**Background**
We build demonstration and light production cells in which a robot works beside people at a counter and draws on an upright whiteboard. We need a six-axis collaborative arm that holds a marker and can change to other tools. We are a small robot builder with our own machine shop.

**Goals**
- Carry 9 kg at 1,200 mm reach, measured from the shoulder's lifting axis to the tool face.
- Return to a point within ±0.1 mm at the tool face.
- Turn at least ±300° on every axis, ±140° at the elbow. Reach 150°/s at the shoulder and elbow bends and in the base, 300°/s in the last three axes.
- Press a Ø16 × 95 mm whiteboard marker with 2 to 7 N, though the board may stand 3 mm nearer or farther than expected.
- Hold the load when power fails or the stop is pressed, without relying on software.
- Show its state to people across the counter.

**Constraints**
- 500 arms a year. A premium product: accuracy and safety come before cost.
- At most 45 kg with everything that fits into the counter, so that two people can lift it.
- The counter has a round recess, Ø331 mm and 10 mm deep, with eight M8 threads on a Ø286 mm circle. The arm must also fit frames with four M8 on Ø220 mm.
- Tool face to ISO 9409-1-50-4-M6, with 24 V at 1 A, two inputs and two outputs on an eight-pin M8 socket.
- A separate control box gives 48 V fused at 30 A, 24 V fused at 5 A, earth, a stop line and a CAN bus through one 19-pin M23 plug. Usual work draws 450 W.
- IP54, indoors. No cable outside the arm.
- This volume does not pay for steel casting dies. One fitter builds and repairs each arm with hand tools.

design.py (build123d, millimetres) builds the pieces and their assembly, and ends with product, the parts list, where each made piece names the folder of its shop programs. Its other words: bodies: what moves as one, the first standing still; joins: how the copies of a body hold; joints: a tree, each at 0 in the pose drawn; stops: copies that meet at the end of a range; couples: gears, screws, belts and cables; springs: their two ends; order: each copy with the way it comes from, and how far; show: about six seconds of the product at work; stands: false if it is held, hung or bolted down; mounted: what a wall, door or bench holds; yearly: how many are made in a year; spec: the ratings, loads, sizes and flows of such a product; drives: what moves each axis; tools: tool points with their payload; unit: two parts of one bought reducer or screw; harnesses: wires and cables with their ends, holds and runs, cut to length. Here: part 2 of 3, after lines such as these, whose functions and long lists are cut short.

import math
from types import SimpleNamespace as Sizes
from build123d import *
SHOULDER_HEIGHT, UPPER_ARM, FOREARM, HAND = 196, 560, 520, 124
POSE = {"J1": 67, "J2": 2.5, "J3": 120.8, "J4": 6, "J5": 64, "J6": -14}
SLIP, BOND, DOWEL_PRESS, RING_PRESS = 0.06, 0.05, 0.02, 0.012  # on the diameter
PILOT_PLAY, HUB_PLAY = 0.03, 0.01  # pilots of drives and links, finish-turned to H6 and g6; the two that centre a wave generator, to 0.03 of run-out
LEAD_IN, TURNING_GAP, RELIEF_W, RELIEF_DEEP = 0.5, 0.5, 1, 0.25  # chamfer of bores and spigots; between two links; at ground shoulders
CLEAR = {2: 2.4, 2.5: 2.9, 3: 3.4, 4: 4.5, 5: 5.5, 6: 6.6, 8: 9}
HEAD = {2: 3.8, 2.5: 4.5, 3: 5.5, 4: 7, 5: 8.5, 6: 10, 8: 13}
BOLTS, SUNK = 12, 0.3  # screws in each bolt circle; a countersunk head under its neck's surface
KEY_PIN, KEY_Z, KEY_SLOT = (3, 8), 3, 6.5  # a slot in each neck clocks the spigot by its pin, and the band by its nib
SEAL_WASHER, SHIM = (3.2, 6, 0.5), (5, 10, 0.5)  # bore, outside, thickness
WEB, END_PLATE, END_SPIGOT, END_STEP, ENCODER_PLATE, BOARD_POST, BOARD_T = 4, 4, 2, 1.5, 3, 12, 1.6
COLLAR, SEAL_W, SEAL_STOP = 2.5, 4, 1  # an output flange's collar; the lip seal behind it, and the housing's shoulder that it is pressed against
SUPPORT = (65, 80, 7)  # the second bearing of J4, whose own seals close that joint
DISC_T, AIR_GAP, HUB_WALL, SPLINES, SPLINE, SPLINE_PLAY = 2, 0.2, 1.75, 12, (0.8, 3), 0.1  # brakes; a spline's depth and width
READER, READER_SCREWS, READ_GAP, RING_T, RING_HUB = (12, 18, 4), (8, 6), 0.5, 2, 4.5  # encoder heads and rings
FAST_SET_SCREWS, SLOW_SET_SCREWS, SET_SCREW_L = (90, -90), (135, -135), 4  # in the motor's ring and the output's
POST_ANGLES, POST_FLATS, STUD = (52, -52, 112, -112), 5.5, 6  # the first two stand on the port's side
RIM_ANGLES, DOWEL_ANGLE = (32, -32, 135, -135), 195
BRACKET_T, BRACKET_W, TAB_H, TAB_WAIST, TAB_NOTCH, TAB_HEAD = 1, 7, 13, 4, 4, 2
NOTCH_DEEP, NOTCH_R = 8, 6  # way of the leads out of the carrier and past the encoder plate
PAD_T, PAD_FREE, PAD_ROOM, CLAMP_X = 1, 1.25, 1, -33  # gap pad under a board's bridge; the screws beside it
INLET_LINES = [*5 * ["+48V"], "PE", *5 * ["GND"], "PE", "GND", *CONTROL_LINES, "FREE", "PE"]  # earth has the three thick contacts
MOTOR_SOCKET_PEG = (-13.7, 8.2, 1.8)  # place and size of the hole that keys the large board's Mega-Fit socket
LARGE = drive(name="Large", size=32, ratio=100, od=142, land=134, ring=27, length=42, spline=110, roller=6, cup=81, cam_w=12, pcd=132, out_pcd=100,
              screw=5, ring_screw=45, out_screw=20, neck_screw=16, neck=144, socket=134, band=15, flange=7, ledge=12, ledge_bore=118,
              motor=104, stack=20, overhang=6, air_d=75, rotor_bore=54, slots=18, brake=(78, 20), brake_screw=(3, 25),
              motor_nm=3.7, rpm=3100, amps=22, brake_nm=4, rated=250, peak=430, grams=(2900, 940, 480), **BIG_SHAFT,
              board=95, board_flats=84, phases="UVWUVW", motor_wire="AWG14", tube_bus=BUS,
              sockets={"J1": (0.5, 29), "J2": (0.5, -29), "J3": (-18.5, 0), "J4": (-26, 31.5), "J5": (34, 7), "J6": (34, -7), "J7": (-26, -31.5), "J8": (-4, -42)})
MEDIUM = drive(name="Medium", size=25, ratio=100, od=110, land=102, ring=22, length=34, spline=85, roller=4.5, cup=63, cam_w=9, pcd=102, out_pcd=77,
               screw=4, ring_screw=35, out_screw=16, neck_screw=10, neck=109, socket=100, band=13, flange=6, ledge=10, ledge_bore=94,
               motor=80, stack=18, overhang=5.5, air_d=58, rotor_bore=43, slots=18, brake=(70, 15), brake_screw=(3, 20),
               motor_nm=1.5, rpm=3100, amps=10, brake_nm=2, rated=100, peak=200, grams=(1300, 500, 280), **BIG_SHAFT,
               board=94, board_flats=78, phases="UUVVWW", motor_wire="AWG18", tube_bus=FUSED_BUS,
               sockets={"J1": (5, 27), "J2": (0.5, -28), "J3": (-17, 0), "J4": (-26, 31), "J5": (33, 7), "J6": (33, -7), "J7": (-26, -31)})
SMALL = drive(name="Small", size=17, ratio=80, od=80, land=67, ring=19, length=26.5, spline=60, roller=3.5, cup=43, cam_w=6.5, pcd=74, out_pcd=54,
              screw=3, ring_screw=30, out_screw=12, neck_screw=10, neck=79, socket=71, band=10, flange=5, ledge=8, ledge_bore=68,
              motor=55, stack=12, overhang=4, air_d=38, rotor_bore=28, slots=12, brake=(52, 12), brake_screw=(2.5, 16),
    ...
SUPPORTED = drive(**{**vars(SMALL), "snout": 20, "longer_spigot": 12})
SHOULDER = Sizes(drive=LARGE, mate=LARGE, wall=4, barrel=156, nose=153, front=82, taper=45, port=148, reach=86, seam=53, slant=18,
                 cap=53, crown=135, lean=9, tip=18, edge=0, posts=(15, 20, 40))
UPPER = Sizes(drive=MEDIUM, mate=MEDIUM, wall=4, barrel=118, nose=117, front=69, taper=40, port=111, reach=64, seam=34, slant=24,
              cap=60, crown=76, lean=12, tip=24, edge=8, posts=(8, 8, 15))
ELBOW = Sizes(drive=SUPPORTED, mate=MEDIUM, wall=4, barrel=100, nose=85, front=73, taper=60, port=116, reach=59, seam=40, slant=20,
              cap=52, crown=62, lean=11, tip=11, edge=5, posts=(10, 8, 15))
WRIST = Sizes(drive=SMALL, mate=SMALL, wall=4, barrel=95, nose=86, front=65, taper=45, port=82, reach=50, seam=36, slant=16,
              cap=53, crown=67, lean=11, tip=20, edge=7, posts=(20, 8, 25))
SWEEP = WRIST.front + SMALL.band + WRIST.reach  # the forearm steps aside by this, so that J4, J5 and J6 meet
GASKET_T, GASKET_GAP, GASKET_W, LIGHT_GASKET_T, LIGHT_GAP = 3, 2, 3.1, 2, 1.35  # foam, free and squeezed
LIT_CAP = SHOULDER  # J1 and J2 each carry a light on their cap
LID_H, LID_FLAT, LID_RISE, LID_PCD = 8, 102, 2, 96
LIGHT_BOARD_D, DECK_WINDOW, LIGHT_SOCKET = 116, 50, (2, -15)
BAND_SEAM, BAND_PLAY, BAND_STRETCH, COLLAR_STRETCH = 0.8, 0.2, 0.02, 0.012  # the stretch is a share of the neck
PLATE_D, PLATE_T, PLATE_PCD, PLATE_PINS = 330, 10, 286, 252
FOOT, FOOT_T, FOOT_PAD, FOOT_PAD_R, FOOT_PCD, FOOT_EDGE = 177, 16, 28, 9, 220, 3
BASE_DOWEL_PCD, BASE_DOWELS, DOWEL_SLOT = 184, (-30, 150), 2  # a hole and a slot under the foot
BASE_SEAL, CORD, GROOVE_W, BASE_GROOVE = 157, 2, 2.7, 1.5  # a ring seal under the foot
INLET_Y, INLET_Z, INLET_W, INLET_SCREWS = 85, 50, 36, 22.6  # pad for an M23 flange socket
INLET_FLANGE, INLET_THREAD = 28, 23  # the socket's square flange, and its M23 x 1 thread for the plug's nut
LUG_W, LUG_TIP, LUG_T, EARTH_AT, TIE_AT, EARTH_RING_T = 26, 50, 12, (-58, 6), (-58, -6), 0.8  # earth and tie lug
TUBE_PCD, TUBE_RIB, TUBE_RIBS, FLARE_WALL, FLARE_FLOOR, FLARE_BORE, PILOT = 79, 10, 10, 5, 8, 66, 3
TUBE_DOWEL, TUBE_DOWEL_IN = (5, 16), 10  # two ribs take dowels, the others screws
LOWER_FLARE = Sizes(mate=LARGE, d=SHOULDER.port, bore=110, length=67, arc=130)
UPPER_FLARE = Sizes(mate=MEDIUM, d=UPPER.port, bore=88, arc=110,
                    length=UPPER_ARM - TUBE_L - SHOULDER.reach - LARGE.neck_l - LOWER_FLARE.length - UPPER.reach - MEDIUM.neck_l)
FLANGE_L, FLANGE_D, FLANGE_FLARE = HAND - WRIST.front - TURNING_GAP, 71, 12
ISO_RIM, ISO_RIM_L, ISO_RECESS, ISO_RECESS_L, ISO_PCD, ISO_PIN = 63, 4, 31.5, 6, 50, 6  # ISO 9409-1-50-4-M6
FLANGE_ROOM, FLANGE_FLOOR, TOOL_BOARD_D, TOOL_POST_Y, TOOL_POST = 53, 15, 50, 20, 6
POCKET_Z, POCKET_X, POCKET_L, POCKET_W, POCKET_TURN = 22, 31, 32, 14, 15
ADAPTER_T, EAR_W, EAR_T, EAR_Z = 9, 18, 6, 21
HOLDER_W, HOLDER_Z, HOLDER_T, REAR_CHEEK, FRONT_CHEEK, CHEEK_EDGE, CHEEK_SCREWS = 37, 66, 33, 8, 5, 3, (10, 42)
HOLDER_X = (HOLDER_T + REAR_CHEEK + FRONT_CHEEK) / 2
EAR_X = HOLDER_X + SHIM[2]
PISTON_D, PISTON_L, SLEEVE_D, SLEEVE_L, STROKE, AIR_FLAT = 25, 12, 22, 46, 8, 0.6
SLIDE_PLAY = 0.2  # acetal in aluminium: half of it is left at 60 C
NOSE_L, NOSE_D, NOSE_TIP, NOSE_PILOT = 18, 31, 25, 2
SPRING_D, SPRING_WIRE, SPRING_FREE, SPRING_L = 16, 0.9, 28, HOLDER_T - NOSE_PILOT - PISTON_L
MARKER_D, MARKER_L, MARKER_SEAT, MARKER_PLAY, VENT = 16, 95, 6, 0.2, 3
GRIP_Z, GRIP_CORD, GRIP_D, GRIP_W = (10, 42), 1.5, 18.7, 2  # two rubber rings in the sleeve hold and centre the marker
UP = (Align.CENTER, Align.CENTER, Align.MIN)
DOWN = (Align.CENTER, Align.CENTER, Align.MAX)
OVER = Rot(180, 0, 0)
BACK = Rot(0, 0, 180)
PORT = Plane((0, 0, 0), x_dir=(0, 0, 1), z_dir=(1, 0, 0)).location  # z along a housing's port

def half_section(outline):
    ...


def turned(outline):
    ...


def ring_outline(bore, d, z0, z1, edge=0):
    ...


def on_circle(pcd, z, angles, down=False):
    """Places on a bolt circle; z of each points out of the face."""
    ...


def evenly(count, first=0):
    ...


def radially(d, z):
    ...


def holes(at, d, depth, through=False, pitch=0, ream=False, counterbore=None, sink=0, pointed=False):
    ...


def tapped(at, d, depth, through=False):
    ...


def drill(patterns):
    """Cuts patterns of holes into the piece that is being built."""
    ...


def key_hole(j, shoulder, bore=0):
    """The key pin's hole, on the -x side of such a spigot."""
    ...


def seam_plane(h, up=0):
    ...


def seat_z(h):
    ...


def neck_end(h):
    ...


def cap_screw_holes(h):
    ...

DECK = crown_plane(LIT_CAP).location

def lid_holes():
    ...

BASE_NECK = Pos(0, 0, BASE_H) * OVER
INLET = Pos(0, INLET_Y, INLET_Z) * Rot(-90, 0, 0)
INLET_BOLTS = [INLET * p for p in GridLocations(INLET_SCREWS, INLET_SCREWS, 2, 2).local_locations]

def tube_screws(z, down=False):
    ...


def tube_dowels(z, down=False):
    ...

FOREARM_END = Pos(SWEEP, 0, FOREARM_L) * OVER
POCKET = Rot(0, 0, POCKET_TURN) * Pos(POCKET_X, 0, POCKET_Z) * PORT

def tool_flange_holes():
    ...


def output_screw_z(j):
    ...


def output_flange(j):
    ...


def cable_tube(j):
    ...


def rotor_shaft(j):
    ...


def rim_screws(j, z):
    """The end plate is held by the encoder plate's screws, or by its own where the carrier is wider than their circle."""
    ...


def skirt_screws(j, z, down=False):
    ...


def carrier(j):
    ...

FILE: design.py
def end_plate_outline(j):
    """The rotor's locating bearing is shut in between a lip and the brake's body; a step centres the encoder plate."""
    seat, under, spigot, step = j.bearing_od / 2, j.rim_z - END_SPIGOT, (j.motor + BOND - PILOT_PLAY) / 2, (j.skirt - PILOT_PLAY) / 2
    lip = j.bearing_z - END_SPIGOT
    boss = [(seat + 3, lip, 0.3), (seat + 3, under)] if lip < under else []
    return [(seat - 1.2, lip, 0.3), *boss, (spigot, under, LEAD_IN), (spigot, j.rim_z), (j.carrier / 2, j.rim_z, 0.3), (j.carrier / 2, j.step_z, 0.3),
            (step, j.step_z), (step, j.deck_z, 0.3), (seat, j.deck_z, 0.3), (seat, j.bearing_z), (seat - 1.2, j.bearing_z)]


def brake_screws(j, z):
    return on_circle(j.brake[0] - 7, z, evenly(3))


def skirt_holds_plate(j):
    return j.post_pcd == j.motor + 6


def end_plate_holes(j):
    rim = END_PLATE - END_STEP
    found = [holes(rim_screws(j, j.step_z), CLEAR[3], rim, True), tapped(brake_screws(j, j.deck_z), j.brake_screw[0], END_PLATE + END_SPIGOT, True)]
    return found if skirt_holds_plate(j) else [*found, tapped(skirt_screws(j, j.step_z), 3, rim + END_SPIGOT, True)]


def end_plate(j):
    with BuildPart() as piece:
        revolve(half_section(end_plate_outline(j)), Axis.Z)
        split(bisect_by=Plane.YZ.offset(0.5 - j.motor / 2))  # on this flat the motor's leads pass the housing's ledge
        drill(end_plate_holes(j))
    return piece.part


def encoder_plate_outline(j):
    """As turned: a skirt round the brake, the plate with the cable tube's bearing, and the stock of the boss that cools the board."""
    seat, rim, floor, top = (j.steady[1] + BOND) / 2, j.post_pcd / 2 + 3, j.plate_top - j.steady[2], j.boss_z
    return [(seat - 1, floor - 1), (j.skirt / 2, floor - 1), (j.skirt / 2, j.step_z, 0.3), (rim, j.step_z, 0.3),
            (rim, top, 0.3), (seat + 5, top), (seat + 5, j.plate_top), (seat, j.plate_top, 0.3), (seat, floor), (seat - 1, floor)]


def lead_ways(j):
    """Inner end and mouth of the two windows in the skirt, whose floor seats the motor's read head, and of the two notches over them."""
    return [(j.reader_x - 1.5, j.step_z), (j.skirt / 2, j.boss_z)]


def reader_screws(j, z):
    return [Pos(j.reader_x + READER_SCREWS[0], side * READER_SCREWS[1], z) for side in (1, -1)]


def clamp_screws(j, z):
    """A screw at each end of the bridge draws the board down on the gap pad."""
    return [Pos(CLAMP_X, side * (j.boss_w + j.channel) / 4, z) for side in (1, -1) if j.clamped]


def encoder_plate_holes(j):
    found = [holes(skirt_screws(j, j.step_z, True), CLEAR[3], j.plate_top - j.step_z, True), tapped(on_circle(j.post_pcd, j.plate_top, POST_ANGLES), 3, STUD + 1),
             holes(reader_screws(j, j.plate_top), CLEAR[2], ENCODER_PLATE, True)]
    return [*found, tapped(clamp_screws(j, j.boss_z), 3, 8)] if j.clamped else found


def encoder_plate(j):
    with BuildPart() as piece:
        revolve(half_section(encoder_plate_outline(j)), Axis.Z)
        with BuildSketch(Plane.XY.offset(j.plate_top)):  # only the boss is left standing
            Circle(j.post_pcd)
            with Locations((-j.boss_x, 0)):
                Rectangle(j.post_pcd, j.boss_w, align=(Align.MAX, Align.CENTER), mode=Mode.SUBTRACT)
        extrude(amount=BOARD_POST, mode=Mode.SUBTRACT)
        if j.clamped:
            with Locations((-j.boss_x, 0, j.boss_z)):
                Box(j.post_pcd, j.channel, PAD_T, align=DOWN, mode=Mode.SUBTRACT)
        for x, end in lead_ways(j):
            with BuildSketch(Plane.XY.offset(j.plate_z)):
                with PolarLocations(x + j.skirt / 2, 2):
                    RectangleRounded(j.skirt, j.notch, NOTCH_R)
            extrude(amount=end - j.plate_z, mode=Mode.SUBTRACT)
        drill(encoder_plate_holes(j))
    return piece.part


def bracket_eye(j):
    return on_circle(j.post_pcd, 0, [180 - POST_ANGLES[0]])[0].position


def cable_bracket(j):
    """A bar across two posts, with an upright tab to tie the bus where it leaves the cable tube, and a finger to tie it on its way to the port."""
    eye, t = bracket_eye(j), BRACKET_T
    with BuildPart() as piece:
        with BuildSketch(Plane.XZ) as side:
            Polygon((eye.X, 0), (-j.tab_x, 0), (-j.tab_x, TAB_H), (-j.tab_x - t, TAB_H), (-j.tab_x - t, t), (eye.X, t), align=None)
            fillet(side.vertices().sort_by_distance((-j.tab_x, 0))[0], 2 * t)
            fillet(side.vertices().sort_by_distance((-j.tab_x - t, t))[0], t)
        extrude(amount=BRACKET_W / 2, both=True)
        with BuildSketch():
            with Locations((eye.X, 0)):
                SlotCenterToCenter(2 * eye.Y, BRACKET_W, rotation=90)
            with Locations((eye.X - BRACKET_W / 2 - TAB_NOTCH, j.finger_y)):
                Rectangle(TAB_NOTCH, TAB_WAIST, align=(Align.MIN, Align.CENTER))
                Rectangle(TAB_HEAD, BRACKET_W, align=(Align.MAX, Align.CENTER))
            with Locations((eye.X, eye.Y), (eye.X, -eye.Y)):
                Circle(CLEAR[3] / 2, mode=Mode.SUBTRACT)
        extrude(amount=t)
        with Locations(*[(-j.tab_x, side * BRACKET_W / 2, TAB_H - TAB_HEAD - TAB_NOTCH / 2) for side in (1, -1)]):
            Box(3 * t, BRACKET_W - TAB_WAIST, TAB_NOTCH, mode=Mode.SUBTRACT)
    return piece.part


def drive_board(j):
    with BuildPart() as piece:
        with BuildSketch():
            Circle(j.board / 2)
            Circle(j.board_hole / 2, mode=Mode.SUBTRACT)
            Rectangle(j.board_flats, j.board, mode=Mode.INTERSECT)  # the motor's leads pass one flat, the bus and its plug the other
            with Locations(*on_circle(j.post_pcd, 0, POST_ANGLES), *clamp_screws(j, 0)):
                Circle(1.6, mode=Mode.SUBTRACT)
            if j is LARGE:
                with Locations(MOTOR_SOCKET_PEG[:2]):
                    Circle(MOTOR_SOCKET_PEG[2] / 2, mode=Mode.SUBTRACT)
        extrude(amount=BOARD_T)
    return piece.part


def make_large_output_flange():
    return output_flange(LARGE)


def make_medium_output_flange():
    return output_flange(MEDIUM)


def make_small_output_flange():
    return output_flange(SMALL)


def make_elbow_output_flange():
    return output_flange(SUPPORTED)


def make_large_cable_tube():
    return cable_tube(LARGE)


def make_medium_cable_tube():
    return cable_tube(MEDIUM)


def make_small_cable_tube():
    return cable_tube(SMALL)


def make_large_rotor_shaft():
    return rotor_shaft(LARGE)


def make_medium_rotor_shaft():
    return rotor_shaft(MEDIUM)


def make_small_rotor_shaft():
    return rotor_shaft(SMALL)


def make_large_carrier():
    return carrier(LARGE)


def make_medium_carrier():
    return carrier(MEDIUM)


def make_small_carrier():
    return carrier(SMALL)


def make_large_end_plate():
    return end_plate(LARGE)


def make_medium_end_plate():
    return end_plate(MEDIUM)


def make_small_end_plate():
    return end_plate(SMALL)


def make_large_encoder_plate():
    return encoder_plate(LARGE)


def make_medium_encoder_plate():
    return encoder_plate(MEDIUM)


def make_small_encoder_plate():
    return encoder_plate(SMALL)


def make_large_cable_bracket():
    return cable_bracket(LARGE)


def make_small_cable_bracket():
    return cable_bracket(SMALL)


def make_large_drive_board():
    return drive_board(LARGE)


def make_medium_drive_board():
    return drive_board(MEDIUM)


def make_small_drive_board():
    return drive_board(SMALL)


def light_board_holes():
    return [p.position + Vector(BOARD_T / 2 * math.tan(math.radians(LIT_CAP.tip)), 0, 0) for p in on_circle(LID_PCD, 0, evenly(3))]


def make_light_board():
    with BuildPart() as piece:
        with BuildSketch():
            Circle(LIGHT_BOARD_D / 2)
            with Locations(*light_board_holes()):
                Circle(2.15, mode=Mode.SUBTRACT)
        extrude(amount=BOARD_T)
    return piece.part


def make_tool_board():
    with BuildPart() as piece:
        with BuildSketch():
            Circle(TOOL_BOARD_D / 2)
            with Locations((0, TOOL_POST_Y), (0, -TOOL_POST_Y)):
                Circle(1.6, mode=Mode.SUBTRACT)
        extrude(amount=BOARD_T)
    return piece.part


# ================================================================ marker holder
def adapter_outline(top=ADAPTER_T):
    pilot = (ISO_RECESS - SLIP) / 2
    return [(0, -4), (pilot, -4, LEAD_IN), (pilot, 0), (ISO_RIM / 2, 0, LEAD_IN), (ISO_RIM / 2, top), (0, top)]


EAR_SCREWS = [Rot(0, 0, a) * Pos(EAR_X + EAR_T, 0, EAR_Z) * PORT for a in (0, 180)]


def adapter_holes():
    return [holes(on_circle(ISO_PCD, ADAPTER_T, evenly(4, 45)), CLEAR[6], ADAPTER_T, True, counterbore=(11, 6.5)),
            holes(on_circle(ISO_PCD, 0, [90], True), ISO_PIN - DOWEL_PRESS, ADAPTER_T, True, ream=True), holes(EAR_SCREWS, CLEAR[5], EAR_T, True)]


def make_tool_adapter():
    with BuildPart() as piece:
        revolve(half_section(adapter_outline()), Axis.Z)
        with BuildSketch(Plane.YZ.offset(EAR_X), Plane.YZ.offset(-EAR_X - EAR_T)):
            with Locations((0, EAR_Z)):
                Circle(EAR_W / 2)
                Rectangle(EAR_W, EAR_Z - ADAPTER_T, align=(Align.CENTER, Align.MAX))
        extrude(amount=EAR_T)
        drill(adapter_holes())
    return piece.part


def holder_sketch():
    """The holder from behind: the marker's axis at the origin, the foot toward -x."""
    with BuildSketch() as sketch:
        Circle(HOLDER_W / 2)
        Rectangle(HOLDER_Z - ADAPTER_T, HOLDER_W, align=(Align.MAX, Align.CENTER))
    return sketch.sketch


def cheek_screws(z):
    return [Pos(CHEEK_SCREWS[1] - HOLDER_Z, side * CHEEK_SCREWS[0], z) for side in (1, -1)]


def holder_body_holes():
    return [holes([Pos(0, 0, HOLDER_T)], PISTON_D, HOLDER_T, True, ream=True), holes(cheek_screws(HOLDER_T), CLEAR[3], HOLDER_T, True),
            tapped([Pos(EAR_Z - HOLDER_Z, 0, HOLDER_T)], 5, 11), tapped([Pos(EAR_Z - HOLDER_Z, 0, 0) * OVER], 5, 13)]


def rear_cheek_holes():
    return [tapped(cheek_screws(REAR_CHEEK), 3, 5.3), holes([Pos(EAR_Z - HOLDER_Z, 0, REAR_CHEEK)], CLEAR[5], REAR_CHEEK, True)]


def front_cheek_holes():
    return [holes([Pos(0, 0, FRONT_CHEEK)], PISTON_D, FRONT_CHEEK, True, ream=True), holes(cheek_screws(FRONT_CHEEK), CLEAR[3], FRONT_CHEEK, True, counterbore=(6, 2.5)),
            holes([Pos(EAR_Z - HOLDER_Z, 0, FRONT_CHEEK)], CLEAR[5], FRONT_CHEEK, True)]


def make_holder_body():
    with BuildPart() as piece:
        extrude(holder_sketch(), HOLDER_T)
        drill(holder_body_holes())
    return piece.part


def make_rear_cheek():
    with BuildPart() as piece:
        extrude(holder_sketch(), REAR_CHEEK)
        fillet(piece.edges().group_by(Axis.Z)[0], CHEEK_EDGE)
        drill(rear_cheek_holes())
    return piece.part


def make_front_cheek():
    with BuildPart() as piece:
        extrude(holder_sketch(), FRONT_CHEEK)
        drill(front_cheek_holes())
    return piece.part


def nose_outline():
    """Pressed in the front cheek and centred in the holder's bore, it guides the sleeve close to the marker's tip."""
    pilot, seat, tip = (PISTON_D - PILOT_PLAY) / 2, (PISTON_D + 2 * DOWEL_PRESS) / 2, FRONT_CHEEK + NOSE_L
    return [(SLEEVE_D / 2, -NOSE_PILOT, 0.3), (pilot, -NOSE_PILOT, 0.3), (pilot, 0.2), (seat, 0.7), (seat, FRONT_CHEEK), (NOSE_D / 2, FRONT_CHEEK),
            (NOSE_D / 2, FRONT_CHEEK + 3), (NOSE_TIP / 2, tip), (SLEEVE_D / 2, tip, 0.3)]


def make_holder_nose():
    with BuildPart() as piece:
        revolve(half_section(nose_outline()), Axis.Z)
    return piece.part


def sleeve_outline():
    """The piston runs on as a skirt round the spring, whose end is the stop."""
    piston, nose, bore, end = (PISTON_D - SLIDE_PLAY) / 2, (SLEEVE_D - SLIDE_PLAY) / 2, (MARKER_D + MARKER_PLAY) / 2, STROKE - SPRING_L
    return [(VENT / 2, 0), (SPRING_D / 2 + 0.5, 0), (SPRING_D / 2 + 0.5, end, LEAD_IN), (piston, end, LEAD_IN), (piston, PISTON_L, 0.3), (nose, PISTON_L),
            (nose, SLEEVE_L, LEAD_IN), (bore, SLEEVE_L, LEAD_IN), (bore, MARKER_SEAT), (VENT / 2, MARKER_SEAT)]


def make_marker_sleeve():
    with BuildPart() as piece:
        revolve(half_section(sleeve_outline()), Axis.Z)
        for z in GRIP_Z:
            revolve(half_section(ring_outline(MARKER_D, GRIP_D, z - GRIP_W / 2, z + GRIP_W / 2)), Axis.Z, mode=Mode.SUBTRACT)
        with Locations((PISTON_D / 2 - AIR_FLAT, 0, -SPRING_L), (SLEEVE_D / 2 - AIR_FLAT, 0, PISTON_L)):  # two flats let the air pass
            Box(5, PISTON_D, SLEEVE_L, align=(Align.MIN, Align.CENTER, Align.MIN), mode=Mode.SUBTRACT)
    return piece.part


def make_marker_spring():
    with BuildPart() as piece:
        revolve(half_section(ring_outline(SPRING_D - 2 * SPRING_WIRE, SPRING_D, 0, SPRING_L)), Axis.Z)
    return piece.part


# ================================================================ bought parts
def roller_path(j):
    """Radius and level of the crossed rollers."""
    return j.spline / 2 + 2.15, -j.ring / 2 - 1


def raceway(j):
    (r, z), half = roller_path(j), j.roller / math.sqrt(2) + 0.02
    return half_section([(r - half, z), (r, z - half), (r + half, z), (r, z + half)])


def make_crossed_rollers(j):
    """Rollers in their cage, leaning inward and outward in turn."""
    r, z = roller_path(j)
    pairs = int(math.pi * r / (1.25 * j.roller))
    with BuildPart() as piece:
        revolve(half_section(ring_outline(2 * r - 1, 2 * r + 1, z - 0.5, z + 0.5)), Axis.Z)
        for first, lean in ((0, 45), (180 / pairs, -45)):
            with Locations(*on_circle(2 * r, z, evenly(pairs, first))):
                Cylinder(j.roller / 2, j.roller - 0.2, rotation=(0, lean, 0))
    return piece.part


def make_reducer_ring(j):
    """Outer ring of the crossed roller bearing, with the hat-shaped flexspline on it."""
    race, cup = j.spline / 2 + 2.2, j.cup / 2
    with BuildPart() as piece:
        revolve(half_section([(cup - 0.6, j.face + 0.8), (cup, j.face + 0.8), (cup, -1.2, 0.5), (race, -1.2), (race, -j.ring), (j.od / 2, -j.ring, 0.3),
                              (j.od / 2, 0, LEAD_IN), (race, 0), (race, -0.6), (cup - 0.6, -0.6, 0.8)]), Axis.Z)
        revolve(raceway(j), Axis.Z, mode=Mode.SUBTRACT)
        drill([holes(on_circle(j.pcd, 0, evenly(BOLTS)), CLEAR[j.screw], j.ring, True)])
    return piece.part


def reducer_threads(j):
    return tapped(on_circle(j.out_pcd, j.face, evenly(BOLTS), True), j.screw, 2 * j.screw)


def make_reducer_output(j):
    """Circular spline on the crossed roller bearing's inner ring."""
    with BuildPart() as piece:
        revolve(half_section([(j.cup / 2 + 0.1, j.face), (j.spline / 2, j.face, LEAD_IN), (j.spline / 2, -j.ring), (j.spline / 2 + 2.1, -j.ring),
                              (j.spline / 2 + 2.1, -2.5), (j.cup / 2 + 1.5, -2.5), (j.cup / 2 + 1.5, -j.ring), (j.cup / 2 + 0.1, -j.ring)]), Axis.Z)
        revolve(raceway(j), Axis.Z, mode=Mode.SUBTRACT)
        drill([reducer_threads(j)])
    return piece.part


def make_wave_generator(j):
    cam, dish, z = j.cup / 2 - 0.7, j.hub_pcd / 2 + HEAD[j.hub_screw[0]] / 2 + 0.7, j.face + 1
    with BuildPart() as piece:
        revolve(half_section(ring_outline(2 * dish, 2 * cam, z, z + j.cam_w, 0.3)), Axis.Z)
        revolve(half_section(ring_outline(j.hub, 2 * dish + 2, j.hub_z, j.hub_z + j.hub_t, 0.3)), Axis.Z)
        drill([holes(on_circle(j.hub_pcd, j.hub_z, evenly(j.hub_screws), True), CLEAR[j.hub_screw[0]], j.hub_t, True)])
    return piece.part


def make_stator(j):
    with BuildPart() as piece:
        with BuildSketch():
            Circle(j.motor / 2)
            Circle(j.air_d / 2, mode=Mode.SUBTRACT)
            with PolarLocations(j.air_d / 2, j.slots, 180 / j.slots):
                Rectangle(2, 1.5, mode=Mode.SUBTRACT)
        extrude(amount=j.stack)
        chamfer(piece.edges().filter_by(GeomType.CIRCLE).group_by(SortBy.RADIUS)[-1], 0.4)
    return piece.part


def make_end_winding(j):
    """The coils' ends on one side of the stack."""
    with BuildPart() as piece:
        revolve(half_section(ring_outline(j.air_d + 2.5, j.motor - 5, 0, j.overhang, 1)), Axis.Z)
        with BuildSketch(Plane.XY.offset(j.overhang)):
            with PolarLocations((j.air_d + j.motor) / 4, j.slots, 180 / j.slots):
                Rectangle(j.motor - j.air_d, 0.8)
        extrude(amount=1.5 - j.overhang, mode=Mode.SUBTRACT)
    return piece.part


def make_magnet_rotor(j):
    with BuildPart() as piece:
        with BuildSketch():
            Circle(j.air_d / 2 - 0.6)
            Circle(j.rotor_bore / 2, mode=Mode.SUBTRACT)
            with PolarLocations(j.air_d / 2 - 0.6, j.slots - 2):
                Rectangle(3, 1, mode=Mode.SUBTRACT)
        extrude(amount=j.stack)
        chamfer(piece.edges().filter_by(GeomType.CIRCLE).group_by(SortBy.RADIUS)[0], 0.4)
    return piece.part


def disc_z(j):
    return j.brake[1] - 1.5 - AIR_GAP / 2 - DISC_T


def make_brake_body(j):
    """Coil body with its springs, armature plate, three spacers and counter plate; drawn released."""
    d, length = j.brake
    armature = disc_z(j) - AIR_GAP / 2
    with BuildPart() as piece:
        for z0, z1 in ((0, armature - 2), (armature - 2, armature), (armature + DISC_T + AIR_GAP, length)):
            revolve(half_section(ring_outline(j.tail + 2 * HUB_WALL + 1, d, z0, z1, 0.3)), Axis.Z)
        with Locations(*brake_screws(j, 1)):
            Cylinder(2.7, length - 2, align=UP)
        drill([holes(brake_screws(j, length), CLEAR[j.brake_screw[0]], length, True)])
    return piece.part


def spline_sketch(j, play=0):
    r = j.tail / 2 + HUB_WALL + play / 2
    with BuildSketch() as sketch:
        Circle(r)
        with PolarLocations(r, SPLINES):
            Rectangle(2 * SPLINE[0], SPLINE[1] - play, mode=Mode.SUBTRACT)
    return sketch.sketch


def make_brake_hub(j):
    """It sits on the shaft's flats, between the locating bearing and the encoder's ring, whose gap it sets."""
    with BuildSketch() as bore:
        Circle(j.tail / 2)
        Rectangle(j.tail + 1, j.flats + PILOT_PLAY, mode=Mode.INTERSECT)
    with BuildPart() as piece:
        extrude(spline_sketch(j), j.brake_hub)
        extrude(bore.sketch, j.brake_hub, mode=Mode.SUBTRACT)
    return piece.part


def make_brake_disc(j):
    """It floats on the hub's splines, so that both faces grip and both come free."""
    with BuildPart() as piece:
        Cylinder(j.brake[0] / 2 - 7, DISC_T, align=UP)
        extrude(spline_sketch(j, SPLINE_PLAY), DISC_T, mode=Mode.SUBTRACT)
    return piece.part


def set_screw_holes(bore, angles):
    return tapped([Rot(0, 0, a) * Pos(bore / 2 + RING_HUB, 0, RING_T + RING_HUB / 2) * PORT for a in angles], 3, RING_HUB, True)


def make_encoder_ring(bore, d, angles, spacer=0):
    """Its magnetic track lies on z = 0 and looks toward -z, where a spacer may stand out; behind it is a hub with two set screws."""
    with BuildPart() as piece:
        revolve(half_section(ring_outline(bore, d, 0, RING_T)), Axis.Z)
        revolve(half_section(ring_outline(bore, bore + 2 * RING_HUB, RING_T, RING_T + RING_HUB)), Axis.Z)
        if spacer:
            revolve(half_section(ring_outline(bore, bore + 2, -spacer, 0)), Axis.Z)
        drill([set_screw_holes(bore, angles)])
    return piece.part


def reader_holes():
    return [Pos(READER_SCREWS[0], side * READER_SCREWS[1], READER[2]) for side in (1, -1)]


def make_encoder_head(hole):
    with BuildPart() as piece:
        Box(*READER, align=(Align.MIN, Align.CENTER, Align.MIN))
        fillet(piece.edges().filter_by(Axis.Z), 1.5)
        drill([holes(reader_holes(), hole, READER[2], True)])
    return piece.part


def make_bearing_ring(size, outer):
    bore, d, wide = size
    ring, ball = 0.3 * (d - bore), 0.34 * (d - bore)
    with BuildPart() as piece:
        revolve(half_section(ring_outline(*((d - ring, d) if outer else (bore, bore + ring)), 0, wide, 0.3)), Axis.Z)
        with Locations((0, 0, wide / 2)):  # the row of balls goes with the outer ring, and runs in the inner ring's groove
            Torus((bore + d) / 4, ball / 2 + (0 if outer else 0.03), mode=Mode.ADD if outer else Mode.SUBTRACT)
    return piece.part


def make_wave_washer(j):
    return turned(ring_outline(j.bearing_od - 3.6, j.bearing_od - 0.8, 0, 1))


def make_shaft_seal(shaft, seat):
    bore, d = shaft / 2, seat / 2
    return turned([(bore, 1), (bore + 0.8, 1), (bore + 1.5, SEAL_W - 1), (d - 1, SEAL_W - 1), (d - 1, 0), (d, 0), (d, SEAL_W, 0.3), (bore + 0.7, SEAL_W), (bore, 1.6)])


def make_bush(bore, d, length, flange, t=1, lead_in=0.8):
    with BuildPart() as bush:
        with Locations((0, 0, t - length)):
            Cylinder(d / 2, length, align=UP)
        chamfer(bush.edges().filter_by(GeomType.CIRCLE).sort_by(Axis.Z)[0], lead_in, lead_in * math.tan(math.radians(30)), reference=bush.faces().filter_by(GeomType.CYLINDER)[0])
        Cylinder(flange / 2, t, align=UP)
        Cylinder(bore / 2, 3 * length, mode=Mode.SUBTRACT)
        rims = bush.edges().filter_by(GeomType.CIRCLE).group_by(Axis.Z)[-1].sort_by(SortBy.RADIUS)
        chamfer(rims[0], 0.3 * t)
        fillet(rims[-1], 0.2 * t)
    return bush.part


def pad_size(j):
    return j.skirt / 2 - j.boss_x, j.pad_w


def make_gap_pad(j):
    with BuildPart() as piece:
        Box(*pad_size(j), PAD_T, align=(Align.MAX, Align.CENTER, Align.MAX))
    return piece.part


def make_o_ring(bore, cord):
    with BuildPart() as piece:
        Torus((bore + cord) / 2, cord / 2)
    return piece.part


def make_washer(bore, d, thick):
    return turned(ring_outline(bore, d, 0, thick))


def make_post(length, stud):
    with BuildPart() as piece:
        with BuildSketch():
            RegularPolygon(POST_FLATS / 2, 6, major_radius=False, rotation=30)
        extrude(amount=length)
        Cylinder(1.5, stud, align=DOWN)
        with Locations((0, 0, length)):
            Hole(1.5, min(length - 1, 7))
    return piece.part


def make_screw(kind, d, length):
    r, tip = d / 2, [(0, -length), (d / 2, -length, 0.12 * d)]
    top, outline = {
        "ISO4762": lambda: (d, [*tip, (r, 0), (HEAD[d] / 2, 0), (HEAD[d] / 2, d, 0.08 * d), (0, d)]),
        "ISO10642": lambda: (0, [*tip, (r, -0.62 * d), (1.12 * d, 0), (0, 0)]),
        "ISO7380": lambda: (0.55 * d, [*tip, (r, 0), (0.95 * d, 0), (0.95 * d, 0.08 * d), (0.4 * d, 0.55 * d, 0, -d), (0, 0.55 * d)]),
        "ISO4026": lambda: (0, [*tip, (r, 0), (0, 0)]),
        "TAPPING": lambda: (0.83 * d, [(0, -length), (0.3, -length), (r, 0.8 * d - length), (r, 0), (0.95 * d, 0), (0.95 * d, 0.83 * d, 0.3 * d), (0, 0.83 * d)]),
    }[kind]()
    with BuildPart() as piece:
        revolve(half_section(outline), Axis.Z)
        with BuildSketch(Plane.XY.offset(top)):
            RegularPolygon((0.39 if kind == "ISO4762" else 0.3) * d, 6, major_radius=False)
        extrude(amount=-0.42 * d, mode=Mode.SUBTRACT)
    return piece.part


def make_dowel(d, length):
    return turned([(0, 0), (d / 2, 0, 0.1 * d), (d / 2, length, 0.1 * d), (0, length)])


def inlet_pins(z):
    return [*on_circle(13, z, evenly(12, 30)), *on_circle(7, z, evenly(6, 45)), Pos(0, 0, z)]


def make_base_socket():
    """M23 flange socket with sixteen contacts of 1 mm and three of 1.5 mm."""
    with BuildPart() as piece:
        with BuildSketch():
            RectangleRounded(INLET_FLANGE, INLET_FLANGE, 3)
            with GridLocations(INLET_SCREWS, INLET_SCREWS, 2, 2):
                Circle(1.6, mode=Mode.SUBTRACT)
        extrude(amount=2.5)
        revolve(half_section([(0, -14), (9.9, -14, LEAD_IN), (9.9, 0), (10.5, 0), (10.5, 8), (INLET_THREAD / 2, 8), (INLET_THREAD / 2, 20, LEAD_IN),
                              (9.5, 20), (9.5, 8), (0, 8)]), Axis.Z)
        for at, net in zip(inlet_pins(8), INLET_LINES):
            with Locations(at):
                Cylinder(*((0.75, 10) if net == "PE" else (0.5, 9)), align=UP)
    return piece.part


def make_tool_socket():
    """M8 socket with eight contacts."""
    with BuildPart() as piece:
        revolve(half_section([(0, -7), (4, -7, 0.3), (4, 0), (5.5, 0), (5.5, 6, LEAD_IN), (4, 6), (4, 1), (2.7, 1), (2.7, 5.5), (0, 5.5)]), Axis.Z)
        with Locations(*on_circle(3.6, 5.5, evenly(7)), (0, 0, 5.5)):
            Hole(0.35, 4)
    return piece.part


def make_marker():
    r = MARKER_D / 2
    return turned([(0, 0), (r, 0, 1), (r, MARKER_L - 26), (r - 1.5, MARKER_L - 25), (r - 2, MARKER_L - 14), (3, MARKER_L - 7), (2, MARKER_L - 7),
                   (2, MARKER_L - 3), (0.6, MARKER_L), (0, MARKER_L)])


def next_port(frame, h, other, angle):
    """The housing whose port is screwed to the output of the housing h."""
    return frame * Pos(0, 0, -h.front - h.drive.band - other.reach) * Rot(0, 0, -angle) * PORT


BASE_AT = Pos(0, 0, PLATE_T)
H1 = BASE_AT * Pos(0, 0, SHOULDER_HEIGHT) * Rot(0, 0, POSE["J1"])
H2 = H1 * Pos(SHOULDER.reach + LARGE.band + SHOULDER.front, 0, 0) * PORT * Rot(0, 0, -POSE["J2"])

H3 = H2 * Pos(UPPER_ARM, 0, 0) * Rot(0, 0, 180)
H4 = next_port(H3, UPPER, ELBOW, POSE["J3"])
FOREARM_AT = H4 * Rot(0, 0, 180 + POSE["J4"]) * Pos(0, 0, -ELBOW.front - TURNING_GAP) * OVER
H5 = H4 * Rot(0, 0, 180 + POSE["J4"]) * Pos(SWEEP, 0, -FOREARM) * PORT
H6 = next_port(H5, WRIST, WRIST, POSE["J5"])
FLANGE_AT = H6 * Rot(0, 0, POSE["J6"]) * Pos(0, 0, -WRIST.front - TURNING_GAP) * OVER
TOOL_AT = FLANGE_AT * Pos(0, 0, FLANGE_L)
HOLDER_AT = TOOL_AT * Rot(0, 0, 180) * Pos(-HOLDER_X, 0, HOLDER_Z) * PORT
SLEEVE_AT = HOLDER_AT * Pos(0, 0, REAR_CHEEK + SPRING_L)
TOOL_BOARD_AT = FLANGE_AT * Rot(0, 0, POCKET_TURN) * Pos(0, 0, FLANGE_L - FLANGE_FLOOR - TOOL_POST) * OVER

# link: the body that carries the housing; out: the body on the output, which stands turned by turn; sense: of the axis along the housing's z
AXES = {
    "J1": Sizes(h=SHOULDER, kind="Shoulder", frame=H1, link="shoulder", out="base", turn=-POSE["J1"], sense=1),
    "J2": Sizes(h=SHOULDER, kind="Shoulder", frame=H2, link="upper arm", out="shoulder", turn=POSE["J2"], sense=-1),
    "J3": Sizes(h=UPPER, kind="Upper", frame=H3, link="upper arm", out="elbow", turn=-POSE["J3"], sense=-1),
    "J4": Sizes(h=ELBOW, kind="Elbow", frame=H4, link="elbow", out="forearm", turn=POSE["J4"], sense=1),
    "J5": Sizes(h=WRIST, kind="Wrist", frame=H5, link="forearm", out="wrist", turn=-POSE["J5"], sense=-1),
    "J6": Sizes(h=WRIST, kind="Wrist", frame=H6, link="wrist", out="flange", turn=POSE["J6"], sense=1),
}
LINKS = ["base", "shoulder", "upper arm", "elbow", "forearm", "wrist", "flange"]
places, pieces, bodies, joins, order = {}, {}, {link: [] for link in LINKS}, [], []


def point(frame, x=0, y=0, z=0):
    return [round(v, 4) for v in (frame * Pos(x, y, z)).position]


def way(frame, x=0, y=0, z=1):
    return [round(v, 7) for v in ((frame * Pos(x, y, z)).position - frame.position).normalized()]


def place(piece, body, frame):
    """Sets a copy of a piece on a body, and gives the copy's name."""
    places.setdefault(piece, []).append(frame)
    bodies.setdefault(body, []).append(f"{piece}-{len(places[piece])}")
    return bodies[body][-1]


def put(names, frame=None, travel=0):
    """A step of the assembly: the copies come along z of the frame, from +z or, with a negative travel, from -z."""
    step = {"put": [names] if isinstance(names, str) else names}
    return {**step, "from": way(frame, z=travel), "travel": abs(travel)} if frame else step


def group(name, steps, frame, travel):
    return [{"group": name, "steps": steps}, put("@" + name, frame, travel)]


def threads(h):
    return [{"male": False, "d": h.d, "pitch": h.pitch, "from": point(p), "to": point(p, z=-h.depth)} for p in h.at]


def screws(kind, d, length, body, frame, spots):
    # Screws and posts that go into metal are set with thread locker, which is not drawn
    # The caps' screws are the exception, as it cracks PC-ABS: they have a dry nylon patch, and are drawn to 250 N
    name = {"ISO4762": "Cap", "ISO10642": "Sunk", "ISO7380": "Button", "ISO4026": "Set", "TAPPING": "Tapping"}[kind] + f" screw {d}x{length}"
    pieces[name] = {"bought": f"{kind} {'' if kind == 'TAPPING' else 'M'}{d}x{length}", "finish": "bright steel" if kind == "ISO7380" else "blackened steel"}
    return put([place(name, body, frame * p) for p in spots], frame * spots[0], length + 5)


def posts(length, body, frame, spots, stud=STUD):
    name = f"Post {length}+{stud}"
    pieces[name] = {"bought": f"male-female hexagon standoff M3 x {length} + {stud}, 5.5 across flats, brass", "material": "brass", "finish": "nickel",
                    "grams": round(0.2 * length, 1), "threads": [{"male": True, "d": 3, "pitch": 0.5, "from": [0, 0, 0], "to": [0, 0, -stud]},
                                                                 *threads(tapped([Pos(0, 0, length)], 3, min(length - 1, 7)))]}
    return put([place(name, body, frame * p) for p in spots], frame * spots[0], stud + 5)


def dowel(d, length, body, frame):
    pieces[f"Dowel {d}x{length}"] = {"bought": f"ISO2338 {d}x{length}"}
    return place(f"Dowel {d}x{length}", body, frame)


def key_pin(j, owner, body, shoulder):
    at = key_hole(j, shoulder).at[0]
    pin = dowel(*KEY_PIN, body, at * Pos(0, 0, -KEY_PIN[1] / 2))
    joins.append([pin, owner, "press"])
    return put(pin, at, 10)


def set_screws(body, ring, across, angles):
    """Set screws of an encoder ring, whose tips bear on a shaft or flats of this size."""
    return [screws("ISO4026", 3, SET_SCREW_L, body, ring, [p * Pos(0, 0, SET_SCREW_L - RING_HUB)]) for p in set_screw_holes(across, angles).at]


def o_ring(name, bore, cord, body, frame):
    pieces[name] = {"bought": f"ORING {bore}x{cord}"}
    return place(name, body, frame)


def sealed_screws(kind, d, length, body, frame, spots):
    """Screws in the wells of a cover, each on a washer that seals its hole."""
    sold = "plastic washer M3, {} x {} x {}, small series, nylon".format(*SEAL_WASHER)
    washers = [bought("Sealing washer", sold, "PA6", "black plastic", 0.01, body, frame * p) for p in spots]
    return [put(washers, frame, 50), {**screws(kind, d, length, body, frame, [p * Pos(0, 0, SEAL_WASHER[2]) for p in spots]), "travel": 50}]


def bearing(size, inner_body, outer_body, frame):
    name, sold = "Bearing {}x{}".format(*size), "thin section ball bearing {} x {} x {}, radial, sealed".format(*size)
    grams = 0.0043 * (size[1] ** 2 - size[0] ** 2) * size[2]
    for ring, share in (("inner", 0.33), ("outer", 0.67)):
        pieces[f"{name} {ring} ring"] = {"bought": sold, "material": "bearing steel", "finish": "bright steel", "grams": round(share * grams, 1)}
    return [place(f"{name} inner ring", inner_body, frame), place(f"{name} outer ring", outer_body, frame)]


def bought(piece, sold, material, finish, grams, body, frame, **more):
    pieces[piece] = {"bought": sold, "material": material, "finish": finish, "grams": round(grams, 2), **more}
    return place(piece, body, frame)


def made(piece, material, finish, body, frame, folder=None, **more):
    pieces[piece] = {"folder": folder or piece.lower().replace(" ", "_"), "material": material, "finish": finish, **more}
    return place(piece, body, frame)


CAST, WROUGHT = "aluminium A356", "aluminium 6061-T6"  # the castings are heat-treated to T6 before they are machined
BLUE_PAINT, BLUE_PLASTIC, SILVER_PAINT, SILVER_PLASTIC = "#465364 paint", "#465364 plastic", "#c9c8c9 paint", "#dcdad8 plastic"


def joint_module(name, a):
    """Lays out one joint in its housing, and gives the steps that put it together."""
    j, link, out, rotor = a.h.drive, a.link, a.out, name + " rotor"
    seat = a.seat = a.frame * Pos(0, 0, seat_z(a.h))
    output = seat * Rot(0, 0, a.turn)
    level = lambda z, x=0: seat * Pos(x, 0, z)
    size, kit, (gear_g, motor_g, brake_g) = j.name, j.kit, j.grams
    gear = f"strain wave reducer, high-torque hat unit {j.size} with crossed roller bearing, {j.ratio} to 1, {j.peak} N m peak"
    motor = f"frameless torque motor {j.motor} x {j.stack}, bore {j.rotor_bore}, 48 V, {j.amps} A, {j.motor_nm} N m at {j.rpm} rpm, with thermistor"
    brake = f"spring-applied hollow brake {j.brake_nm} N m with splined hub, 24 V 8 W, {j.brake[0]} x {j.brake[1]}"

    a.housing = made(f"{a.kind} housing", CAST, BLUE_PAINT, link, a.frame)
    pin = dowel(3, 10, link, seat * on_circle(j.pcd, j.flange - 4, [DOWEL_ANGLE])[0])
    frame = made(f"{size} carrier", WROUGHT, "aluminium", link, seat)
    lip = bought(f"{kit} shaft seal", "rotary shaft seal {} x {} x {}, nbr".format(*j.seal, SEAL_W), "rubber NBR", "black rubber", 2, link, seat)
    a.stator = bought(f"{size} stator", motor, "laminated silicon steel", "steel", 0.59 * motor_g, link, level(j.stack_z))
    a.coils = [bought(f"{size} end winding", motor, "copper, potted", "copper", 0.09 * motor_g, link, at) for at in (level(j.stack_z) * OVER, level(j.stack_z + j.stack))]
    shaft = made(f"{size} rotor shaft", "alloy steel 42CrMo4", "blackened steel", rotor, seat)
    a.magnets = bought(f"{size} magnet rotor", motor, "steel ring with neodymium magnets", "nickel", 0.23 * motor_g, rotor, level(j.stack_z))
    rear = bearing(j.bearing, rotor, link, level(j.bearing_z))
    cover = made(f"{size} end plate", WROUGHT, "aluminium", link, seat)
    on_cover = [] if skirt_holds_plate(j) else [screws("ISO4762", 3, 10, link, seat, rim_screws(j, j.step_z))]
    a.brake = bought(f"{size} brake body", brake, "steel", "blackened steel", 0.85 * brake_g, link, level(j.deck_z))
    hub = bought(f"{size} brake hub", brake, "steel", "bright steel", 0.07 * brake_g, rotor, level(j.deck_z))
    disc = bought(f"{size} brake disc", brake, "steel with friction lining", "grey steel", 0.08 * brake_g, rotor, level(j.deck_z + disc_z(j)))
    fast_ring = bought(f"{kit} motor encoder ring", f"magnetic encoder ring {j.encoder} with set-screw hub, bore {j.tail}", "stainless steel", "blackened steel",
                       0.015 * j.encoder ** 2, rotor, level(j.ring_z) * OVER, threads=threads(set_screw_holes(j.tail, FAST_SET_SCREWS)))
    plate = made(f"{size} encoder plate", WROUGHT, "aluminium", link, seat)
    a.heads = [bought("Motor encoder head", "magnetic encoder read head, 17 bit, 5 V, SPI with 3.3 V levels", "glass epoxy", "green plastic", 2, link,
                      level(j.plate_z - READER[2], j.reader_x), threads=threads(tapped(reader_holes(), 2, READER[2]))),
               bought("Output encoder head", "magnetic encoder read head, absolute 19 bit, multiturn, 5 V, SPI with 3.3 V levels", "glass epoxy", "green plastic", 2, link,
                      level(j.plate_top, j.reader_x))]
    ring = bought(f"{size} reducer flexspline", gear, "alloy steel", "grey steel", 0.42 * gear_g, link, seat)
    rollers = bought(f"{size} reducer rollers", gear, "bearing steel", "bright steel", 0.02 * gear_g, link, seat)
    a.spline = bought(f"{size} reducer circular spline", gear, "bearing steel", "bright steel", 0.47 * gear_g, out, output, threads=threads(reducer_threads(j)))
    a.cam = bought(f"{size} reducer wave generator", gear, "bearing steel", "bright steel", 0.09 * gear_g, rotor, seat)
    front = bearing(j.bearing, rotor, out, level(j.face - j.bearing_w))
    spring = bought(f"{kit} wave washer", f"wave spring washer for a bearing of {j.bearing_od} mm, 1.8 free, 1 fitted", "spring steel", "blackened steel", 0.5,
                    out, level(j.face - j.bearing_w - 1))
    flange = made(f"{j.output} output flange", "aluminium 7075-T6", "#55544f anodised aluminium", out, output)
    tube = made(f"{size} cable tube", WROUGHT, "aluminium", out, output)
    bush = bought(f"{kit} cable bush", "flanged plain bush {} x {} x {}, flange {}, plastic".format(*j.bush), "filled pa6 with solid lubricant", "dark grey plastic",
                  j.bush_grams, out, level(j.floor - 2) * OVER)
    if j.snout:
        support = bearing(SUPPORT, out, link, level(j.support_z))
        in_housing, on_flange = [], [put(support, seat, 30)]
        # The outer ring slides in with the drive's play, and sets in line with the crossed rollers, in a retaining compound that can be undone
        joins.extend([[support[0], flange, "press"], [support[1], a.housing, "glue"]])
    else:
        seal = bought(f"{size} output seal", f"rotary shaft seal {j.land} x {j.seal_od} x {SEAL_W}, nbr, springless, with greased lip", "rubber NBR", "black rubber",
                      0.1 * j.od, link, level(j.seal_z) * OVER)
        in_housing, on_flange = [put(seal, seat, -20)], []
        joins.append([seal, a.housing, "press"])
    steady = bearing(j.steady, out, link, level(j.plate_top - j.steady[2]))
    slow_ring = bought(f"{kit} output encoder ring", f"absolute magnetic encoder ring {j.encoder} with set-screw hub, bore {j.tube}", "stainless steel", "blackened steel",
                       0.016 * j.encoder ** 2, out, level(j.slow_ring_z), threads=threads(set_screw_holes(j.tube + PILOT_PLAY, SLOW_SET_SCREWS)))
    pad = bought(f"{kit} gap pad", "thermal pad {:g} x {:g} x {:g}, 5 W/mK, self-adhesive".format(*pad_size(j), PAD_FREE), "silicone rubber", "grey rubber", 1,
                 link, level(j.board_z, -j.boss_x))
    a.board = made(f"{size} drive board", "FR4", "green plastic", link, level(j.board_z))
    on_boss = [{**screws("ISO4762", 3, 8, link, seat, clamp_screws(j, j.top_z)), "travel": 70}] if j.clamped else []
    a.bracket_posts = posts(a.h.posts[0], link, seat, on_circle(j.post_pcd, j.top_z, POST_ANGLES[:2]))
    a.bracket = made(f"{kit} cable bracket", "stainless steel 304", "stainless steel", link, level(j.top_z + a.h.posts[0]) * BACK)
    a.driver = ring if LINKS.index(link) > LINKS.index(out) else a.spline

    joins.extend([first, second, "press"] for first, second in ((pin, a.housing), (lip, frame), (rear[0], shaft), (front[0], shaft), (bush, tube)))
    joins.extend([first, second, "glue"] for first, second in ((a.stator, frame), (a.magnets, shaft), (tube, flange), (steady[1], plate), (pad, plate)))
    motor_steps = [
        put(frame), put(lip, seat, -15), put([a.stator, *a.coils], seat, 50),
        *group(f"{name} shaft", [put(shaft), put(a.magnets, seat, 70), put(cover, seat, 50), put(rear, seat, 50)], seat, 100),
        *on_cover, put([a.brake, hub, disc], seat, 40), screws("ISO4762", *j.brake_screw, link, seat, brake_screws(j, j.deck_z + j.brake[1])),
        put(fast_ring, seat, 20), *set_screws(rotor, level(j.ring_z) * OVER, j.flats, FAST_SET_SCREWS),
        *group(f"{name} encoders", [put(plate), put(a.heads[0], seat, -40), put(a.heads[1], seat, 15),
                                    screws("ISO4762", 2, 10, link, seat, reader_screws(j, j.plate_top + READER[2]))], seat, 40),
        screws("ISO4762", 3, 40, link, seat, skirt_screws(j, j.plate_top)), posts(BOARD_POST, link, seat, on_circle(j.post_pcd, j.plate_top, POST_ANGLES))]
    output_steps = [put(flange), key_pin(j, flange, out, output * Pos(0, 0, j.shoulder)), *on_flange, put(spring, seat, 30), put(tube, seat, -180), put(bush, seat, -50)]
    return [
        put(a.housing), put(pin, seat, -70), *group(f"{name} motor", motor_steps, seat, -150), put([ring, rollers, a.spline, a.cam], seat, -70),
        screws("ISO4762", j.screw, j.ring_screw, link, seat, on_circle(j.pcd, -j.ring, evenly(BOLTS), True)),
        screws("ISO4762", *j.hub_screw, rotor, seat, on_circle(j.hub_pcd, j.hub_z, evenly(j.hub_screws), True)), put(front, seat, -30), *in_housing,
        *group(f"{name} output", output_steps, seat, -160),
        {**screws("ISO4762", j.screw, j.out_screw, out, output, on_circle(j.out_pcd, output_screw_z(j), evenly(BOLTS), True)), "travel": 60},
        put(steady, seat, 70), put(slow_ring, seat, 70), *set_screws(out, level(j.slow_ring_z), j.tube, SLOW_SET_SCREWS), put(pad, seat, 70), put(a.board, seat, 70),
        *on_boss, a.bracket_posts, posts(a.h.posts[2], link, seat, on_circle(j.post_pcd, j.top_z, POST_ANGLES[2:])), put(a.bracket, seat, 60),
        posts(a.h.posts[1], link, seat, on_circle(j.post_pcd, j.top_z + a.h.posts[0] + BRACKET_T, POST_ANGLES[:2]))]


def close_neck(j, owner, body, end, piece, finish, folder):
    """Twelve sunk screws fasten a neck on its spigot, and an elastic band is drawn over them, with its nib in the key slot."""
    steps = [screws("ISO10642", j.screw, j.neck_screw, body, end, [p]) for p in radially(j.neck - 2 * SUNK, j.neck_l / 2)]
    cover = made(piece, "TPU", finish, body, end * Rot(0, 0, -90) * Pos(0, 0, BAND_PLAY), folder)
    joins.append([cover, owner, "press"])  # it grips by its own stretch
    return [*steps, {"put": [cover], "in_place": "opened"}]


def port_end(a):
    return a.frame * neck_end(a.h)


def close_cap(a, piece):
    seal = made(f"{a.kind} gasket", "foam", "#38424f plastic", a.link, a.frame * seam_plane(a.h).location)
    joins.append([seal, a.housing, "glue"])
    return [put(seal, a.frame, 100), put(made(piece, "PC-ABS", BLUE_PLASTIC, a.link, a.frame), a.frame, 100),
            *sealed_screws("ISO4762", 3, 8, a.link, a.frame, cap_screw_holes(a.h)[0].at)]


modules = {name: joint_module(name, a) for name, a in AXES.items()}
J1, J2, J3, J4, J5, J6 = AXES.values()

# base
plate = made("Mounting plate", "mild steel S235", "#8f8c8e paint", "base", Pos())
base = made("Base", CAST, SILVER_PAINT, "base", BASE_AT)
base_pins = [dowel(6, 16, "base", p) for p in on_circle(BASE_DOWEL_PCD, 1, BASE_DOWELS)]
base_seal = o_ring("Base seal", BASE_SEAL, CORD, "base", BASE_AT * Pos(0, 0, BASE_GROOVE / 2))
joins.extend([pin, plate, "press"] for pin in base_pins)
inlet = bought("Base socket", "circular connector M23, 19 pins, flange mount, 100 V, 16 x 8 A and 3 x 10 A, IP67", "brass, nickel plated", "nickel", 45, "base", BASE_AT * INLET)
earth = screws("ISO4762", 4, 10, "base", BASE_AT, [Pos(*EARTH_AT, 4 + LUG_T + 2 * EARTH_RING_T)])
tie_post = posts(30, "base", BASE_AT, [Pos(*TIE_AT, 4 + LUG_T)])

# base and shoulder: the socket is soldered on the bench, and the bus is tied through the open foot before the plate closes it
order += [put(plate), put(base_pins, BASE_AT, 30),
          *group("base", [put(base), *group("inlet", [put(inlet)], BASE_AT * INLET, 30),
                          screws("ISO4762", 3, 8, "base", BASE_AT, [p * Pos(0, 0, 2.5) for p in INLET_BOLTS]), earth, tie_post,
                          *group("J1 module", modules["J1"], H1, 40),
                          *close_neck(LARGE, base, "base", BASE_AT * BASE_NECK, "Base band", BLUE_PLASTIC, "large_joint_band"),
                          put(base_seal, BASE_AT, -10)], BASE_AT, 30),
          *({"put": screws("ISO4762", 8, 16, "base", BASE_AT, [p])["put"], "path": [[0, 0, 40], point(Rot(*p.orientation), FOOT_PCD / 2)]}
            for p in on_circle(FOOT_PCD, FOOT_T - 8, evenly(4, 45))),
          *group("J2 module", modules["J2"], H2, 40),
          *close_neck(LARGE, J1.housing, "shoulder", port_end(J1), "Shoulder ring", SILVER_PLASTIC, "large_joint_band")]

# upper arm; the tube's ends are bedded in flange sealant, which is not drawn
tube_at = port_end(J2) * OVER * Pos(0, 0, LOWER_FLARE.length)
arm_tube = made("Arm tube", "aluminium 6063-T6", "aluminium", "upper arm", tube_at)
tube_steps = [put(arm_tube)]
for piece, f, a in (("Lower flare", LOWER_FLARE, J2), ("Upper flare", UPPER_FLARE, J3)):
    flare_at = port_end(a) * OVER
    tube_end = made(piece, CAST, BLUE_PAINT, "upper arm", flare_at)
    tube_pins = [dowel(*TUBE_DOWEL, "upper arm", flare_at * p) for p in tube_dowels(f.length + TUBE_DOWEL_IN - TUBE_DOWEL[1] - 0.5)]
    joins.extend([pin, arm_tube, "press"] for pin in tube_pins)
    tube_steps += [put(tube_pins, port_end(a), 20), put(tube_end, port_end(a), 20), key_pin(f.mate, tube_end, "upper arm", flare_at),
                   {**screws("ISO4762", 5, 20, "upper arm", flare_at, tube_screws(f.length - FLARE_FLOOR, True)), "travel": 100}]
order += [*group("arm tube", tube_steps, tube_at, 40),
          *close_neck(LARGE, J2.housing, "upper arm", port_end(J2), "Large collar", BLUE_PLASTIC, "large_collar"),
          *group("J3 module", modules["J3"], tube_at, 40),
          *close_neck(MEDIUM, J3.housing, "upper arm", port_end(J3), "Medium collar", BLUE_PLASTIC, "medium_collar")]

# elbow, forearm and wrist
forearm = made("Forearm", CAST, BLUE_PAINT, "forearm", FOREARM_AT)
order += [*group("J4 module", modules["J4"], H3, -40),
          *close_neck(MEDIUM, J4.housing, "elbow", port_end(J4), "Elbow ring", SILVER_PLASTIC, "medium_joint_band"),
          *group("forearm", [put(forearm), key_pin(SMALL, forearm, "forearm", FOREARM_AT * FOREARM_END)], FOREARM_AT, 30),
          *close_neck(SMALL, forearm, "forearm", FOREARM_AT * BACK, "Small band", BLUE_PLASTIC, "small_band"),
          *group("J5 module", modules["J5"], FOREARM_AT, 30),
          *close_neck(SMALL, J5.housing, "forearm", port_end(J5), "Small band", BLUE_PLASTIC, "small_band"),
          *group("J6 module", modules["J6"], H5, -30),
          *close_neck(SMALL, J6.housing, "wrist", port_end(J6), "Wrist ring", SILVER_PLASTIC, "small_band")]

# tool flange
tool_flange = made("Tool flange", WROUGHT, "#d6d4d3 anodised aluminium", "flange", FLANGE_AT)
tool_board = made("Tool board", "FR4", "green plastic", "flange", TOOL_BOARD_AT)
tool_socket = bought("Tool socket", "circular connector M8 A, 8 pins, front mount with leads, 30 V, 1.5 A", "brass, nickel plated", "blackened steel", 5, "flange",
                     FLANGE_AT * POCKET, threads=[{"male": True, "d": 8, "pitch": 0.5, "from": [0, 0, 0], "to": [0, 0, -7]}])
tool_tie_post = {**posts(20, "flange", TOOL_BOARD_AT, [Pos(0, TOOL_POST_Y, BOARD_T)]), "travel": 60}
order += [*group("tool flange", [put(tool_flange), {**posts(TOOL_POST, "flange", FLANGE_AT, tool_flange_holes()[2].at), "travel": 60}, put(tool_board, FLANGE_AT, -60),
                                 {**screws("ISO4762", 3, 6, "flange", TOOL_BOARD_AT, [Pos(0, -TOOL_POST_Y, BOARD_T)]), "travel": 60}, tool_tie_post,
                                 put(tool_socket, FLANGE_AT * POCKET, 20)], FLANGE_AT, 30),
          *close_neck(SMALL, tool_flange, "flange", FLANGE_AT, "Small band", BLUE_PLASTIC, "small_band")]

# caps and lights: the upper arm hides part of J1's ring, and J2's cap faces that side with a second one
lit = {name: a for name, a in AXES.items() if a.h is LIT_CAP}
for a in lit.values():
    a.light_board = made("Light board", "FR4", "white plastic", a.link, a.frame * DECK)
for a in AXES.values():
    order += close_cap(a, "Lit cap" if a.h is LIT_CAP else f"{a.kind} cap")
for name, a in lit.items():
    light_gasket = made("Light gasket", "foam", "#38424f plastic", a.link, a.frame * DECK)
    light_ring = made("Light ring", "PC", "#dcfff4 plastic", a.link, a.frame * DECK * Pos(0, 0, LIGHT_GAP))
    lid = made("Lid", "PC-ABS", BLUE_PLASTIC, a.link, a.frame)
    joins += [[light_ring, lid, "glue"], [light_gasket, light_ring, "glue"]]
    order += [put(a.light_board, a.frame, 30),
              *group(f"{name} lid", [put(lid), put(light_ring, a.frame * DECK, -20), put(light_gasket, a.frame * DECK, -20)], a.frame, 30),
              *sealed_screws("TAPPING", 2.9, 16, a.link, a.frame, lid_holes()[0].at)]

# marker holder
tool_pin = dowel(ISO_PIN, 10, "flange", TOOL_AT * on_circle(ISO_PCD, -5, [90])[0])
rear_cheek = made("Rear cheek", WROUGHT, "#565258 anodised aluminium", "flange", HOLDER_AT)
front_cheek = made("Front cheek", WROUGHT, "#8a858b anodised aluminium", "flange", HOLDER_AT * Pos(0, 0, REAR_CHEEK + HOLDER_T))
holder_nose = made("Holder nose", WROUGHT, "#1d1a1b anodised aluminium", "flange", HOLDER_AT * Pos(0, 0, REAR_CHEEK + HOLDER_T))
marker_spring = made("Marker spring", "stainless steel 304", "stainless steel", "flange", HOLDER_AT * Pos(0, 0, REAR_CHEEK))
sleeve = made("Marker sleeve", "acetal (POM)", "black plastic", "marker", SLEEVE_AT)
marker = bought("Marker", "whiteboard marker 16 x 95, blue", "PP", "#23252b plastic", 12, "marker", SLEEVE_AT * Pos(0, 0, MARKER_SEAT))
marker_grips = [o_ring("Marker ring", MARKER_D, GRIP_CORD, "marker", SLEEVE_AT * Pos(0, 0, z)) for z in GRIP_Z]
adapter = made("Tool adapter", WROUGHT, "#1d1a1b anodised aluminium", "flange", TOOL_AT)
shims = [bought("Shim", "shim ring {} x {} x {}, steel, DIN 988".format(*SHIM), "steel", "bright steel", 0.23, "flange", TOOL_AT * p * Pos(0, 0, -EAR_T - SHIM[2]))
         for p in EAR_SCREWS]  # chosen to fill the play between the ears
joins += [[tool_pin, adapter, "press"], [holder_nose, front_cheek, "press"], *([marker, grip, "press"] for grip in marker_grips)]
order += [*group("adapter", [put(adapter), put(tool_pin, TOOL_AT, -20)], TOOL_AT, 20),
          screws("ISO4762", 6, 10, "flange", TOOL_AT, on_circle(ISO_PCD, ADAPTER_T - 6.5, evenly(4, 45))),
          *group("marker holder", [put(rear_cheek), put(made("Holder body", WROUGHT, "aluminium", "flange", HOLDER_AT * Pos(0, 0, REAR_CHEEK)), HOLDER_AT, 20),
                                   put(marker_spring, HOLDER_AT, 50), *group("sleeve", [put(sleeve), {"put": marker_grips, "in_place": "opened"}], HOLDER_AT, 50),
                                   *group("front cheek", [put(front_cheek), put(holder_nose, HOLDER_AT, 20)], HOLDER_AT, 50),
                                   screws("ISO4762", 3, 40, "flange", HOLDER_AT, cheek_screws(2 * HOLDER_X - 2.5))], TOOL_AT, 40),
          put(shims, TOOL_AT * Rot(90, 0, 0), 50), *[screws("ISO7380", 5, length, "flange", TOOL_AT, [p]) for p, length in zip(EAR_SCREWS, (25, 20))], put(marker, HOLDER_AT, 50)]
